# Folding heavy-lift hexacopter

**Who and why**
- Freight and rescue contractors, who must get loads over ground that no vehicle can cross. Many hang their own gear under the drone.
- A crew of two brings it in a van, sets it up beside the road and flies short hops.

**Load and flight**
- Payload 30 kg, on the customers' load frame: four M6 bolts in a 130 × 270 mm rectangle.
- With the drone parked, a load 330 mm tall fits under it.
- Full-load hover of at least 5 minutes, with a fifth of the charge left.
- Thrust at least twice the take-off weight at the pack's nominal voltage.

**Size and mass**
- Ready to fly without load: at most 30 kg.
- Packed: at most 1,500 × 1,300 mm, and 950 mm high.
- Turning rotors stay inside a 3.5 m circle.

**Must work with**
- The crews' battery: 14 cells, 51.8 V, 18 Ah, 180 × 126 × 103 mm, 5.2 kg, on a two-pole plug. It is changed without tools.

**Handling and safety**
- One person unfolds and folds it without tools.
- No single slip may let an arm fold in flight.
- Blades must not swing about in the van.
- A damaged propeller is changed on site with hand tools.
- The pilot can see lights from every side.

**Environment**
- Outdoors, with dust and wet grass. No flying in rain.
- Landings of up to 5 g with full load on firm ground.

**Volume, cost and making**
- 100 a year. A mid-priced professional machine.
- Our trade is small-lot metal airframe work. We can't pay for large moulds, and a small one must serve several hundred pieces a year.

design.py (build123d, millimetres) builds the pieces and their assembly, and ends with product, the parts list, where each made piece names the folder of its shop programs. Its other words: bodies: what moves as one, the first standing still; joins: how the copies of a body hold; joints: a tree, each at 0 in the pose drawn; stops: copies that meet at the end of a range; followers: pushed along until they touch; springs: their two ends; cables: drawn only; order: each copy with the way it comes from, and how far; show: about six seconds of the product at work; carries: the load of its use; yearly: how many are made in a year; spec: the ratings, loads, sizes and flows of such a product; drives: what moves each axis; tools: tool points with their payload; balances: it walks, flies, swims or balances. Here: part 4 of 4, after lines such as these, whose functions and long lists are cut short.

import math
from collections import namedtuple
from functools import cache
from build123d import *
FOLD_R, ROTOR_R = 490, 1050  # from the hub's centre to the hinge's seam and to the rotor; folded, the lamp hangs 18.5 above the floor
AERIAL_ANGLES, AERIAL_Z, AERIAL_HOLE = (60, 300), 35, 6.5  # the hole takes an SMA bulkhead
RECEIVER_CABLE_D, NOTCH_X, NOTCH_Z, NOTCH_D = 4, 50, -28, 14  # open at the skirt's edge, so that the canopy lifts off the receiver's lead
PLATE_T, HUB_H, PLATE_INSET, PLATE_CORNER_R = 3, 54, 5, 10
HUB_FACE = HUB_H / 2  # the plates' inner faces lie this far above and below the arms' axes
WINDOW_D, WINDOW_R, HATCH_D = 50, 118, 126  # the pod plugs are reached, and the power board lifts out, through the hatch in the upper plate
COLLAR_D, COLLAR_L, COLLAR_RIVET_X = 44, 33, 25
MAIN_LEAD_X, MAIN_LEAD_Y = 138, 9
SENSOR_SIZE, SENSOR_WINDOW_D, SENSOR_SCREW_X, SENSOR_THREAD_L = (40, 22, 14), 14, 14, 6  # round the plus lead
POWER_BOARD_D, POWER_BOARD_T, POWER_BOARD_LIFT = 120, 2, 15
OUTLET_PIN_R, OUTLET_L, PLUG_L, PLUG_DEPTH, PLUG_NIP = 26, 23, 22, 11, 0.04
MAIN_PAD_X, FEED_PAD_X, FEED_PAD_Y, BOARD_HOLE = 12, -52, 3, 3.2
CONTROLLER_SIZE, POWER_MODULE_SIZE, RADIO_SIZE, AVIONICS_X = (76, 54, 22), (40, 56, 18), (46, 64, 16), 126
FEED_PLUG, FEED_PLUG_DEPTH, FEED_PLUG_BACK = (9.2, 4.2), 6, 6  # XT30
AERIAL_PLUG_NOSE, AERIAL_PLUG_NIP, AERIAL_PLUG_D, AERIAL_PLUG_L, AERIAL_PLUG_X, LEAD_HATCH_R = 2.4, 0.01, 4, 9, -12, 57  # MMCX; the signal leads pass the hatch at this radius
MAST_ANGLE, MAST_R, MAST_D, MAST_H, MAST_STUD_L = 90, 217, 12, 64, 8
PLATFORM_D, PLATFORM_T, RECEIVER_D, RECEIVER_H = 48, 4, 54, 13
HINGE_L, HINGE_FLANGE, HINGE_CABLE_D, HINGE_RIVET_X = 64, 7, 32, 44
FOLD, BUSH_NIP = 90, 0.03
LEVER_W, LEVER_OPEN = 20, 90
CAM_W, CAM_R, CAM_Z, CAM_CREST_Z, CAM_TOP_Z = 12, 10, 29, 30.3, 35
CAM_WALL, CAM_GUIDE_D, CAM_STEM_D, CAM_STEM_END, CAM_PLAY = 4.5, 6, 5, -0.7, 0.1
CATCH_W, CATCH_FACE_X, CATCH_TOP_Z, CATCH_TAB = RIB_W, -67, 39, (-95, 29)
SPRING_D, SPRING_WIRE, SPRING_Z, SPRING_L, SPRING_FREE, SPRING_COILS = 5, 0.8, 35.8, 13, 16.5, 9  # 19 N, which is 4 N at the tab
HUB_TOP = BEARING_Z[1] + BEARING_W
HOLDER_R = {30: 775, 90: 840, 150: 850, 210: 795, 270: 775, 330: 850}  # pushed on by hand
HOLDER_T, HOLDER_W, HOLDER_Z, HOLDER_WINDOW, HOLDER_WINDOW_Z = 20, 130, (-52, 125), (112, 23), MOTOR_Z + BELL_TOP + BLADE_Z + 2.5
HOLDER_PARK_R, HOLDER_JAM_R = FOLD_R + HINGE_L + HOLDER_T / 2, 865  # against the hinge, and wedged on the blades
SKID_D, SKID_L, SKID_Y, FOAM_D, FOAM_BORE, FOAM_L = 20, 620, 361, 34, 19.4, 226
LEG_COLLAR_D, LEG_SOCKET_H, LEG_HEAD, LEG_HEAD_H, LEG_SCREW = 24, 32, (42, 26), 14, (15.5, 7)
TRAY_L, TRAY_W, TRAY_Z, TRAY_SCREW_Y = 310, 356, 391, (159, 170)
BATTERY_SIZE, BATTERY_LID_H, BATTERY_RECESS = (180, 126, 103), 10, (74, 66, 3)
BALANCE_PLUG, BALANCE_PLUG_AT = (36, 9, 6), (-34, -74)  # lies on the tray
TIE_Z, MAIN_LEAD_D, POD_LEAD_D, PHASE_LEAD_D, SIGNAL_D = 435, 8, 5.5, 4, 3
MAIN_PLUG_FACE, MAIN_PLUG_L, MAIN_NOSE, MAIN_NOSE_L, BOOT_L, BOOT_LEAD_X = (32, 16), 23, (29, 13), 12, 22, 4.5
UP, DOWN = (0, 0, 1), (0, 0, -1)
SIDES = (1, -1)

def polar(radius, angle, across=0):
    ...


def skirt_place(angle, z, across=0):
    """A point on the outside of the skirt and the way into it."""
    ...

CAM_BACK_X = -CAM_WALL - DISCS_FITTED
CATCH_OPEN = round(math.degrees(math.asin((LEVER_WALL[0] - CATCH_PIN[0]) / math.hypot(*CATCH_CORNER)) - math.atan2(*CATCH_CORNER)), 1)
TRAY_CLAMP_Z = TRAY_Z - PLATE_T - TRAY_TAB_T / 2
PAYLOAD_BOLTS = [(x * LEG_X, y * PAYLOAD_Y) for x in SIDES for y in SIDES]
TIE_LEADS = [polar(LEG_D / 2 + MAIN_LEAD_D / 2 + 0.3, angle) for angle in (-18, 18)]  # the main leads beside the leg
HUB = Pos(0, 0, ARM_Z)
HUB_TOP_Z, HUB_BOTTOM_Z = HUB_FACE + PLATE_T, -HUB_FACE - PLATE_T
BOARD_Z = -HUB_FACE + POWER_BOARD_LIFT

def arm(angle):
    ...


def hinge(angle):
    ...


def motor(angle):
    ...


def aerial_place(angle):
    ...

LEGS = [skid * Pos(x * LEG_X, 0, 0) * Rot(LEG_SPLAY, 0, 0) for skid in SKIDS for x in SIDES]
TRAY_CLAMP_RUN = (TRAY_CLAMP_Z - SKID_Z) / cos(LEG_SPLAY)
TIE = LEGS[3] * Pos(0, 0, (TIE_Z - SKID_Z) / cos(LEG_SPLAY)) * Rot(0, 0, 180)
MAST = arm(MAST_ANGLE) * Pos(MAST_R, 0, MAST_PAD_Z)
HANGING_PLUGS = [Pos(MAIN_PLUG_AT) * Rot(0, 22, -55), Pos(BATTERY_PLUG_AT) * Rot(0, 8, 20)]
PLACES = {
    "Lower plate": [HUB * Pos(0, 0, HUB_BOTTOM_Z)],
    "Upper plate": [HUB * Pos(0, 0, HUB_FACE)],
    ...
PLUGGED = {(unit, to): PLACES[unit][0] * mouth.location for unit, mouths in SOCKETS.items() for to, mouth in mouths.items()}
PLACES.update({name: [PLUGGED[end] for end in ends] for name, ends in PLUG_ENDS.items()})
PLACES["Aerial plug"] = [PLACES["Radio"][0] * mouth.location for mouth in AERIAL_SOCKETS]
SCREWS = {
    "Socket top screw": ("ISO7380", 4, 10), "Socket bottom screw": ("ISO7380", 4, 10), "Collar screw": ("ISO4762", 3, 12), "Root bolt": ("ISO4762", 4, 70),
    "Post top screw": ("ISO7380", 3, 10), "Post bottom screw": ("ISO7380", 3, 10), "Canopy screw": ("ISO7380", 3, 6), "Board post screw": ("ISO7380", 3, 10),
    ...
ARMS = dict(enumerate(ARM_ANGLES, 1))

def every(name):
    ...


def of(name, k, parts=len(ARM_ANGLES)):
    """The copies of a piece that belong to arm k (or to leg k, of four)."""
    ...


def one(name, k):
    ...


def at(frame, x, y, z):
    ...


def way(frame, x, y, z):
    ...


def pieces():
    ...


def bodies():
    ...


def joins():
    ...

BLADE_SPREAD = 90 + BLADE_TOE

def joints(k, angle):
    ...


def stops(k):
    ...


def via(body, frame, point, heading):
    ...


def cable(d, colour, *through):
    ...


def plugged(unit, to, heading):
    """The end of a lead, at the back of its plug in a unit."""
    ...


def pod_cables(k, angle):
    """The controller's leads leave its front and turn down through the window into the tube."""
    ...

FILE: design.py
def supply_cables():
    found = []
    for side, colour, (u, v), bow in zip(SIDES, ("black", "red"), TIE_LEADS, ((128, -228, 305), (86, -226, 305))):
        y, top = side * MAIN_LEAD_Y, BOARD_Z + POWER_BOARD_T
        found.append(cable(MAIN_LEAD_D, colour, via("frame", HUB, (MAIN_PAD_X, y, top), UP), *[via("frame", HUB, (x, y, top + 32), (1, 0, 0)) for x in (MAIN_PAD_X + 32, MAIN_LEAD_X - 35)],
                           via("frame", HUB, (MAIN_LEAD_X, y, SENSOR_SIZE[2] - HUB_FACE), DOWN), via("frame", HUB, (MAIN_LEAD_X, y, HUB_BOTTOM_Z - 4), DOWN),
                           via("frame", Pos(), (126, y - 78, 535 - y), (-0.3, -1, -0.8)), via("frame", TIE, (u, v, 6), DOWN), via("frame", TIE, (u, v, -6), DOWN),
                           via("frame", TIE, (u + 5, v, TRAY_CLAMP_Z - TIE_Z), (0.1, 0, -1)), via("frame", Pos(), bow, (0, 0, -1)), *[via("frame", HANGING_PLUGS[0], (side * BOOT_LEAD_X, 0, z), DOWN) for z in (BOOT_L, 0)]))
        found.append(cable(MAIN_LEAD_D, colour, via("frame", Pos(), (BATTERY_SIZE[0] / 2, -52 + side * 4, TRAY_Z + 62 + side * 12), (1, -0.2, -0.2)),
                           *[via("frame", HANGING_PLUGS[1], (side * BOOT_LEAD_X, 0, z), DOWN) for z in (BOOT_L + 10, BOOT_L, 0)]))
        found.append(cable(2, colour, via("frame", HUB, (FEED_PAD_X, side * FEED_PAD_Y, top), UP), via("frame", HUB, (FEED_PAD_X, side * FEED_PAD_Y, HUB_FACE - 3), UP),
                           via("frame", HUB, (FEED_PAD_X - 15, side * 2, HUB_TOP_Z + POWER_MODULE_SIZE[2] / 2), (-1, 0, 0)),
                           via("frame", PLUGGED["Power module", "Power board"], (side * 2, 0, FEED_PLUG_BACK), DOWN)))
    end, tray = -BATTERY_SIZE[0] / 2, Pos(0, 0, TRAY_Z)
    return [*found, cable(5, "grey", via("frame", tray, (end + BATTERY_RECESS[2], 0, 30), (-1, -1, -0.3)), via("frame", tray, (end - 14, -50, 6), (0, -1, 0)),
                          via("frame", tray, (BALANCE_PLUG_AT[0] - BALANCE_PLUG[0] / 2, BALANCE_PLUG_AT[1], BALANCE_PLUG[2] / 2), (1, 0, 0)))]


def avionics_cables():
    """Each aerial's lead lies in a loop on the upper plate, 230 long, so that it is unplugged with the canopy lifted. The receiver's lead passes under the canopy's edge."""
    links = (("Power module", "Flight controller"), ("Power module", "Radio"), ("Radio", "Flight controller"))
    (x, y, z), inward = skirt_place(MAST_ANGLE, NOTCH_Z + (NOTCH_D - RECEIVER_CABLE_D) / 2 - 0.5, -NOTCH_X)
    loop = ((45, 124, (-1, 0)), (14, 104, (0, -1)), (60, 84, (1, 0)), (AVIONICS_X + AERIAL_PLUG_X, 58, (0, -1)))
    return [
        *[cable(SIGNAL_D, "grey", plugged(a, b, UP), plugged(b, a, DOWN)) for a, b in links],
        cable(SIGNAL_D, "grey", plugged("Current sensor", "Flight controller", UP), *[via("frame", HUB, (LEAD_HATCH_R, 0, level), UP) for level in (5, HUB_TOP_Z + 8)],
              plugged("Flight controller", "Current sensor", DOWN)),
        *[cable(2, "black", via("frame", aerial_place(angle), (0, 0, -7), DOWN), *[via("frame", HUB, (u, side * v, HUB_TOP_Z + 10), (du, side * dv, 0)) for u, v, (du, dv) in loop],
                via("frame", plug, (0, 0, AERIAL_PLUG_L), DOWN)) for angle, side, plug in zip(AERIAL_ANGLES, SIDES, PLACES["Aerial plug"])],
        cable(RECEIVER_CABLE_D, "black", via("frame", MAST, (-8, -RECEIVER_D / 2 + 1.3, MAST_H + PLATFORM_T + 6), (-0.3, -1, -0.5)), via("frame", MAST, (-12, -58, 40), (0.2, 0, -1)),
              via("frame", MAST, (-8, -32, 8), (0, 0.3, -1)), via("frame", HUB, (x, y + 6, z), inward), via("frame", HUB, (x, y - 12, z), inward), via("frame", HUB, (x, WINDOW_R - 10, HUB_FACE), UP),
              via("frame", PLUGGED["Flight controller", "Satellite receiver"], (0, 0, 30), DOWN), plugged("Flight controller", "Satellite receiver", DOWN)),
    ]


# Rails
#   51.8 V (58.8 V full): battery with its fuse (450 A, 900 A for seconds), battery plug and main plug (250 A, 750 A for seconds), 6 AWG leads, current sensor, power board.
#     Six outlets (80 A, 150 A for seconds), 25 A each in hover and 120 A at most, by 10 AWG leads through the arms to the speed controllers.
#     One branch behind a 2 A fuse, by 22 AWG leads and the feed plug (500 V, 15 A), to the power module.
#   5 V, 5 A from the power module: flight controller, and through it the satellite receiver and the current sensor.
#     They take 1.1 A, by two poles of the supply plugs each way; a fifth pole reports the pack's voltage.
#   12 V, 3 A from the power module: radio.
#   12 V, 60 mA from each speed controller, by the lamp plug: its lamp board.
# Each motor hangs on three phase leads and a plug (150 A for seconds) of its own controller, which finds the rotor from the phases: no encoder, no brake.
# The flight controller sends each throttle by a signal cable beside the power leads, and counts the charge by the current sensor; the radio has a coaxial lead to each aerial.
# There is no stop button: the drives stop on disarming by radio, on loss of the throttle signal, or when the main plug is pulled.
def cables():
    return [lead for k, angle in ARMS.items() for lead in pod_cables(k, angle)] + supply_cables() + avionics_cables()


def put(copies, heading=None, travel=0, frame=Pos()):
    copies = [copies] if isinstance(copies, str) else copies
    return {"put": copies, "from": way(frame, *heading), "travel": travel} if heading else {"put": copies}


def drive(copies):
    """Screws, nuts, rivets and plugs go in along their own axes; those that point the same way share a step."""
    steps = {}
    for copy in copies:
        name, _, number = copy.rpartition("-")
        place = PLACES[name][int(number) - 1]
        steps.setdefault(tuple(way(place, *UP)), put([], UP, SCREWS[name][2] + 3 if name in SCREWS else 14, place))["put"].append(copy)
    return list(steps.values())


def group(name, steps, heading, travel, frame=Pos()):
    return [{"group": name, "steps": steps}, put(f"@{name}", heading, travel, frame)]


def hub_order():
    """The root bolts stand up from the lower plate, on the bench's fixture, as pilots for the clamp halves and the upper plate."""
    board = [put("Power board-1"), put(every("Power outlet"), UP, 15)]
    deck = [put("Upper plate-1"), put(every("Damper"), UP, 20)]
    steps = [put("Lower plate-1"), put(every("Grommet"), DOWN, 10), put(every("Leg socket"), DOWN, 40), *drive(every("Leg socket screw"))]
    for k in ARMS:
        steps += group(f"socket {k}", [put(of("Root socket", k)), *drive(of("Socket dowel", k))], UP, 60)
    steps += [*drive(every("Socket bottom screw")), put(every("Hub post"), UP, 60), *drive(every("Post bottom screw")), put("Current sensor-1", UP, 20), *drive(every("Sensor screw")),
              *drive(every("Signal plug")[-1:]), put(every("Board post"), UP, 20), *drive(every("Board post screw")), *group("power board", board, UP, 60), *drive(every("Board screw")),
              *drive(every("Root bolt")), put(every("Root clamp")[::2], UP, 70), put(every("Skirt filler"), DOWN, 20)]
    for k, angle in ARMS.items():
        steps += [put(of("Arm ring", k), (1, 0, 0), COLLAR_L + 5, arm(angle)), put(of("Inner tube", k), (1, 0, 0), 140, arm(angle))]
    return [*steps, put(every("Root clamp")[1::2], UP, 40), *group("upper deck", deck, UP, 40), *drive(every("Socket top screw") + every("Post top screw") + every("Root nut")),
            *drive(every("Collar screw")), *drive(every("Collar rivet")), put("Mast foot-1", (1, 0, 0), FOLD_R - MAST_R + 10, arm(MAST_ANGLE)), *drive(every("Mast foot screw"))]


def avionics_order():
    """The pods' leads have come through the arms with their plugs on, and are plugged in through the open hatch."""
    plugs = [{"put": of("Pod plug", k), "path": [[*polar(PLUG_DEPTH + 2, angle), 0], [0, 0, 18], [*polar(-30, angle), 0], [0, 0, 40]]} for k, angle in ARMS.items()]
    return [*plugs, put("Avionics shelf-1", UP, 20), put(["Flight controller-1", "Power module-1", "Radio-1"], UP, 30),
            put("Mast-1", UP, 12), put("Mast platform-1", UP, 10), *drive(every("Platform screw")), put("Satellite receiver-1", UP, 15),
            *drive(every("Signal plug")[:-1] + every("Supply plug") + every("Feed plug") + every("Aerial plug"))]


def undercarriage_order():
    """The tray, screwed to its loose clamps, aligns them; they are pinched last."""
    steps = []
    for k, leg in enumerate(LEGS, 1):
        steps += [put(f"Leg-{k}", DOWN, LEG_SOCKET_H, leg), put(f"Tray clamp-{k}", DOWN, TRAY_CLAMP_RUN + 30, leg), *drive(of("Leg pinch screw", k, 4)[:2])]
    for k, leg in ((1, LEGS[0]), (2, LEGS[2])):
        halves = of("Tee half", k, 2)
        steps += [put(halves[::2], (0, -1, 0), 20, leg), put(f"Skid-{k}", (0, 1, 0), 30, leg), put(halves[1::2], (0, 1, 0), 20, leg),
                  *drive(of("Tee ear screw", k, 2) + of("Skid screw", k, 2)), *drive(of("Tee nut", k, 2))]
    steps += [put(copy, UP, FOAM_L + 5, place) for copy, place in zip(every("Skid sleeve"), PLACES["Skid sleeve"])]
    return [*steps, *drive(every("Skid plug")), {"put": ["Tray-1"], "path": [[0, 0, 3], [TRAY_L, 0, 0]]}, *drive(every("Tray screw")), *drive(every("Leg pinch screw")[2::3]),
            put(every("Load spacer"), DOWN, 15), {"put": every("Tray wire"), "in_place": "threaded"}]


def motor_order(k):
    lower, upper = zip(of("Bearing outer ring", k), of("Bearing inner ring", k))
    bell = [put(of("Rotor ring", k)), put(of("Magnet set", k), DOWN, 30), put(of("Bell", k), UP, 15)]
    lid = [put(of("Controller lid", k)), *drive(of("Lid nut", k))]
    return [put(of("Motor base", k)), put(list(lower), DOWN, 20), put(of("Bearing spacer", k), UP, 22), put(of("Wave washer", k), UP, 15), put(list(upper), UP, 12),
            put(of("Stator core", k) + of("Stator winding", k), UP, 30), put(of("Rotor shaft", k), UP, 35), put(of("Shaft washer", k), DOWN, 12), *drive(of("Shaft screw", k)),
            *group(f"bell {k}", bell, UP, 45), *drive(of("Bell screw", k)), *group(f"lid {k}", lid, DOWN, 10), *drive(of("Base screw", k))]


def pod_order(k, frame):
    lamp = [put(of("Lens", k)), put(of("Lamp board", k), (-1, 0, 0), 20, frame)]
    return [put(of("Pod mount", k)), put(of("Controller case", k), UP, 20), *drive(of("Mount screw", k)), *[put(of(name, k), UP, 20) for name in ("Thermal pad", "Speed controller", "Pressure pad")],
            *group(f"lamp {k}", lamp, (1, 0, 0), 20, frame), *drive(of("Lens screw", k)), *drive(of("Lamp plug", k)), *group(f"motor {k}", motor_order(k), UP, 20), *drive(of("Case screw", k)),
            *drive(of("Phase plug", k)), put(of("Phase cover", k), UP, 20), *drive(of("Cover screw", k))]


def propeller_order(k):
    washers = of("Wear washer", k)
    return [put(of("Lower blade clamp", k)), put(of("Blade sleeve", k), UP, 15), put(washers[:2], UP, 15), put(of("Blade", k), UP, 40), put(washers[2:], UP, 10),
            put(of("Friction ring", k), UP, 10), put(of("Upper blade clamp", k), UP, 15), *drive(of("Blade bolt", k))]


def arm_order(k, angle):
    frame, out, side = arm(angle), (1, 0, 0), (0, 1, 0)
    screws, rivets = of("Hinge screw", k), of("Hinge rivet", k)

    def from_above(name, steps, inward):
        return [{"group": f"{name} {k}", "steps": steps}, {"put": [f"@{name} {k}"], "path": [[*polar(-inward, angle), 0], [0, 0, 25]]}]

    cam = [put(of("Latch cam", k)), put(of("Cam spring", k), out, 12, frame)]
    lever = [put(of("Latch lever", k)), put(of("Keeper pin", k), side, 25, frame), put(of("Catch spring", k), (-1, 0, 0), 25, frame),
             {"put": of("Catch", k), "path": [[*polar(-18, angle), -1.5]]}, put(of("Catch pin", k), side, 25, frame)]
    half = [put(of("Outer hinge half", k)), put(of("Pivot bush", k), side, 15, frame), put(of("Seam pin", k), (-1, 0, 0), 10, frame)]
    outer = [put(of("Outer tube", k)), *group(f"pod {k}", pod_order(k, frame), out, 110, frame), *drive(of("Pod rivet", k)), *drive(of("Mount pinch screw", k)),
             *group(f"propeller {k}", propeller_order(k), UP, 12), *drive(of("Propeller screw", k)), put(of("Blade holder", k), (-1, 0, 0), HOLDER_R[angle] - FOLD_R + HOLDER_T, frame)]
    return [put(of("Inner hinge half", k), out, HINGE_L + 5, frame), *drive(screws[:2] + rivets[:1]), *from_above("cam", cam, 6), *drive(of("Cam washer", k)), *drive(of("Cam screw", k)),
            *group(f"outer hinge {k}", half, out, 20, frame), put(of("Pivot screw", k), side, 35, frame), *drive(of("Pivot spacer", k)), *drive(of("Pivot nut", k)),
            *from_above("lever", lever, 4), put(of("Lever pin", k), side, 25, frame), *group(f"outer arm {k}", outer, out, HINGE_L + 5, frame), *drive(screws[2:] + rivets[1:])]


def order():
    canopy = [put("Canopy-1"), *drive(every("Aerial")), *drive(every("Aerial nut"))]
    plugs = [{"put": [plug, boot], "from": DOWN, "travel": 30} for plug, boot in zip(every("Main plug") + every("Battery plug"), every("Plug boot"))]
    return [*hub_order(), *undercarriage_order(), *[step for k, angle in ARMS.items() for step in arm_order(k, angle)], *avionics_order(),
            *group("canopy", canopy, UP, 140), *drive(every("Canopy screw")), *[{"put": [copy], "path": [[0, 0, 3], [TRAY_L, 0, 0]]} for copy in ("Battery mat-1", "Battery-1")],
            put("Balance plug-1", UP, 10), {"put": every("Cross strap"), "in_place": "threaded"}, {"put": every("Long strap"), "in_place": "threaded"},
            *plugs, {"put": ["Cable tie-1"], "in_place": "tied"}]


def springs(k, angle):
    def seat(body, x, z):
        return [body, at(hinge(angle), x, 0, z)]

    return [{"copy": one("Catch spring", k), "from": seat(f"lever {k}", CATCH_FACE_X + SPRING_L, SPRING_Z), "to": seat(f"catch {k}", CATCH_FACE_X, SPRING_Z)},
            {"copy": one("Cam spring", k), "from": seat("frame", -CAM_WALL, CAM_Z), "to": seat(f"cam {k}", CAM_BACK_X, CAM_Z)}]


def on_all_arms(values):
    return {joint.format(k): value for k in ARMS for joint, value in values.items()}


FULL_THRUST = 260  # newtons, the most that such a rotor gives; loaded hover takes 92
LANDING_LOAD = 440  # newtons at each payload bolt: payload and battery in a landing of 5 g

product = {
    "name": "Folding heavy-lift hexacopter",
    "yearly": 100,
    "pieces": pieces(),
    "bodies": bodies(),
    "joins": joins(),
    "joints": [joint for k, angle in ARMS.items() for joint in joints(k, angle)],
    "stops": [stop for k in ARMS for stop in stops(k)],
    "springs": [spring for k, angle in ARMS.items() for spring in springs(k, angle)],
    "followers": [{"joint": f"cam {k}", "between": [one("Latch cam", k), one("Keeper pin", k)], "toward": -1} for k in ARMS],
    "drives": [{"joint": f"rotor {k}", "by": [one("Stator core", k), one("Magnet set", k)], "rated": 5, "peak": 11, "speed": 4300 * 6, "brake": False} for k in ARMS],
    "tools": [{"on": "Tray-1", "at": [0, 0, TRAY_Z - PLATE_T], "payload_kg": 30}],  # under the tray, amid the four payload bolts
    "carries": [{"on": ["Tray-1"], "newtons": 300}],
    "balances": True,
    "cables": cables(),
    "order": order(),
    "show": [
        {"move": {f"holder {k}": HOLDER_R[angle] - HOLDER_PARK_R for k, angle in ARMS.items()}, "seconds": 0.6},
        {"move": on_all_arms({"blade {}a": BLADE_SPREAD, "blade {}b": BLADE_SPREAD}), "seconds": 0.9},
        {"light": True, "seconds": 0.2},
        {"move": on_all_arms({"rotor {}": 1800}), "seconds": 2.5, "steady": True},
        {"move": on_all_arms({"blade {}a": 0, "blade {}b": 0}), "seconds": 0.6},
        {"move": on_all_arms({"holder {}": 0}), "seconds": 0.4},
        {"move": on_all_arms({"catch {}": CATCH_OPEN}), "seconds": 0.2},
        {"move": on_all_arms({"lever {}": LEVER_OPEN}), "seconds": 0.4},
        {"move": on_all_arms({"fold {}": FOLD}), "seconds": 1.2},
    ],
    "spec": {"grams": 26200, "volts": 51.8, "loads": [{"on": "Motor base-1", "newtons": FULL_THRUST, "way": list(UP), "at": at(motor(ARMS[1]), 0, 0, HUB_TOP)},
                                                      {"on": "Tray-1", "newtons": LANDING_LOAD, "way": list(DOWN), "at": [*PAYLOAD_BOLTS[0], TRAY_Z]}]},
}
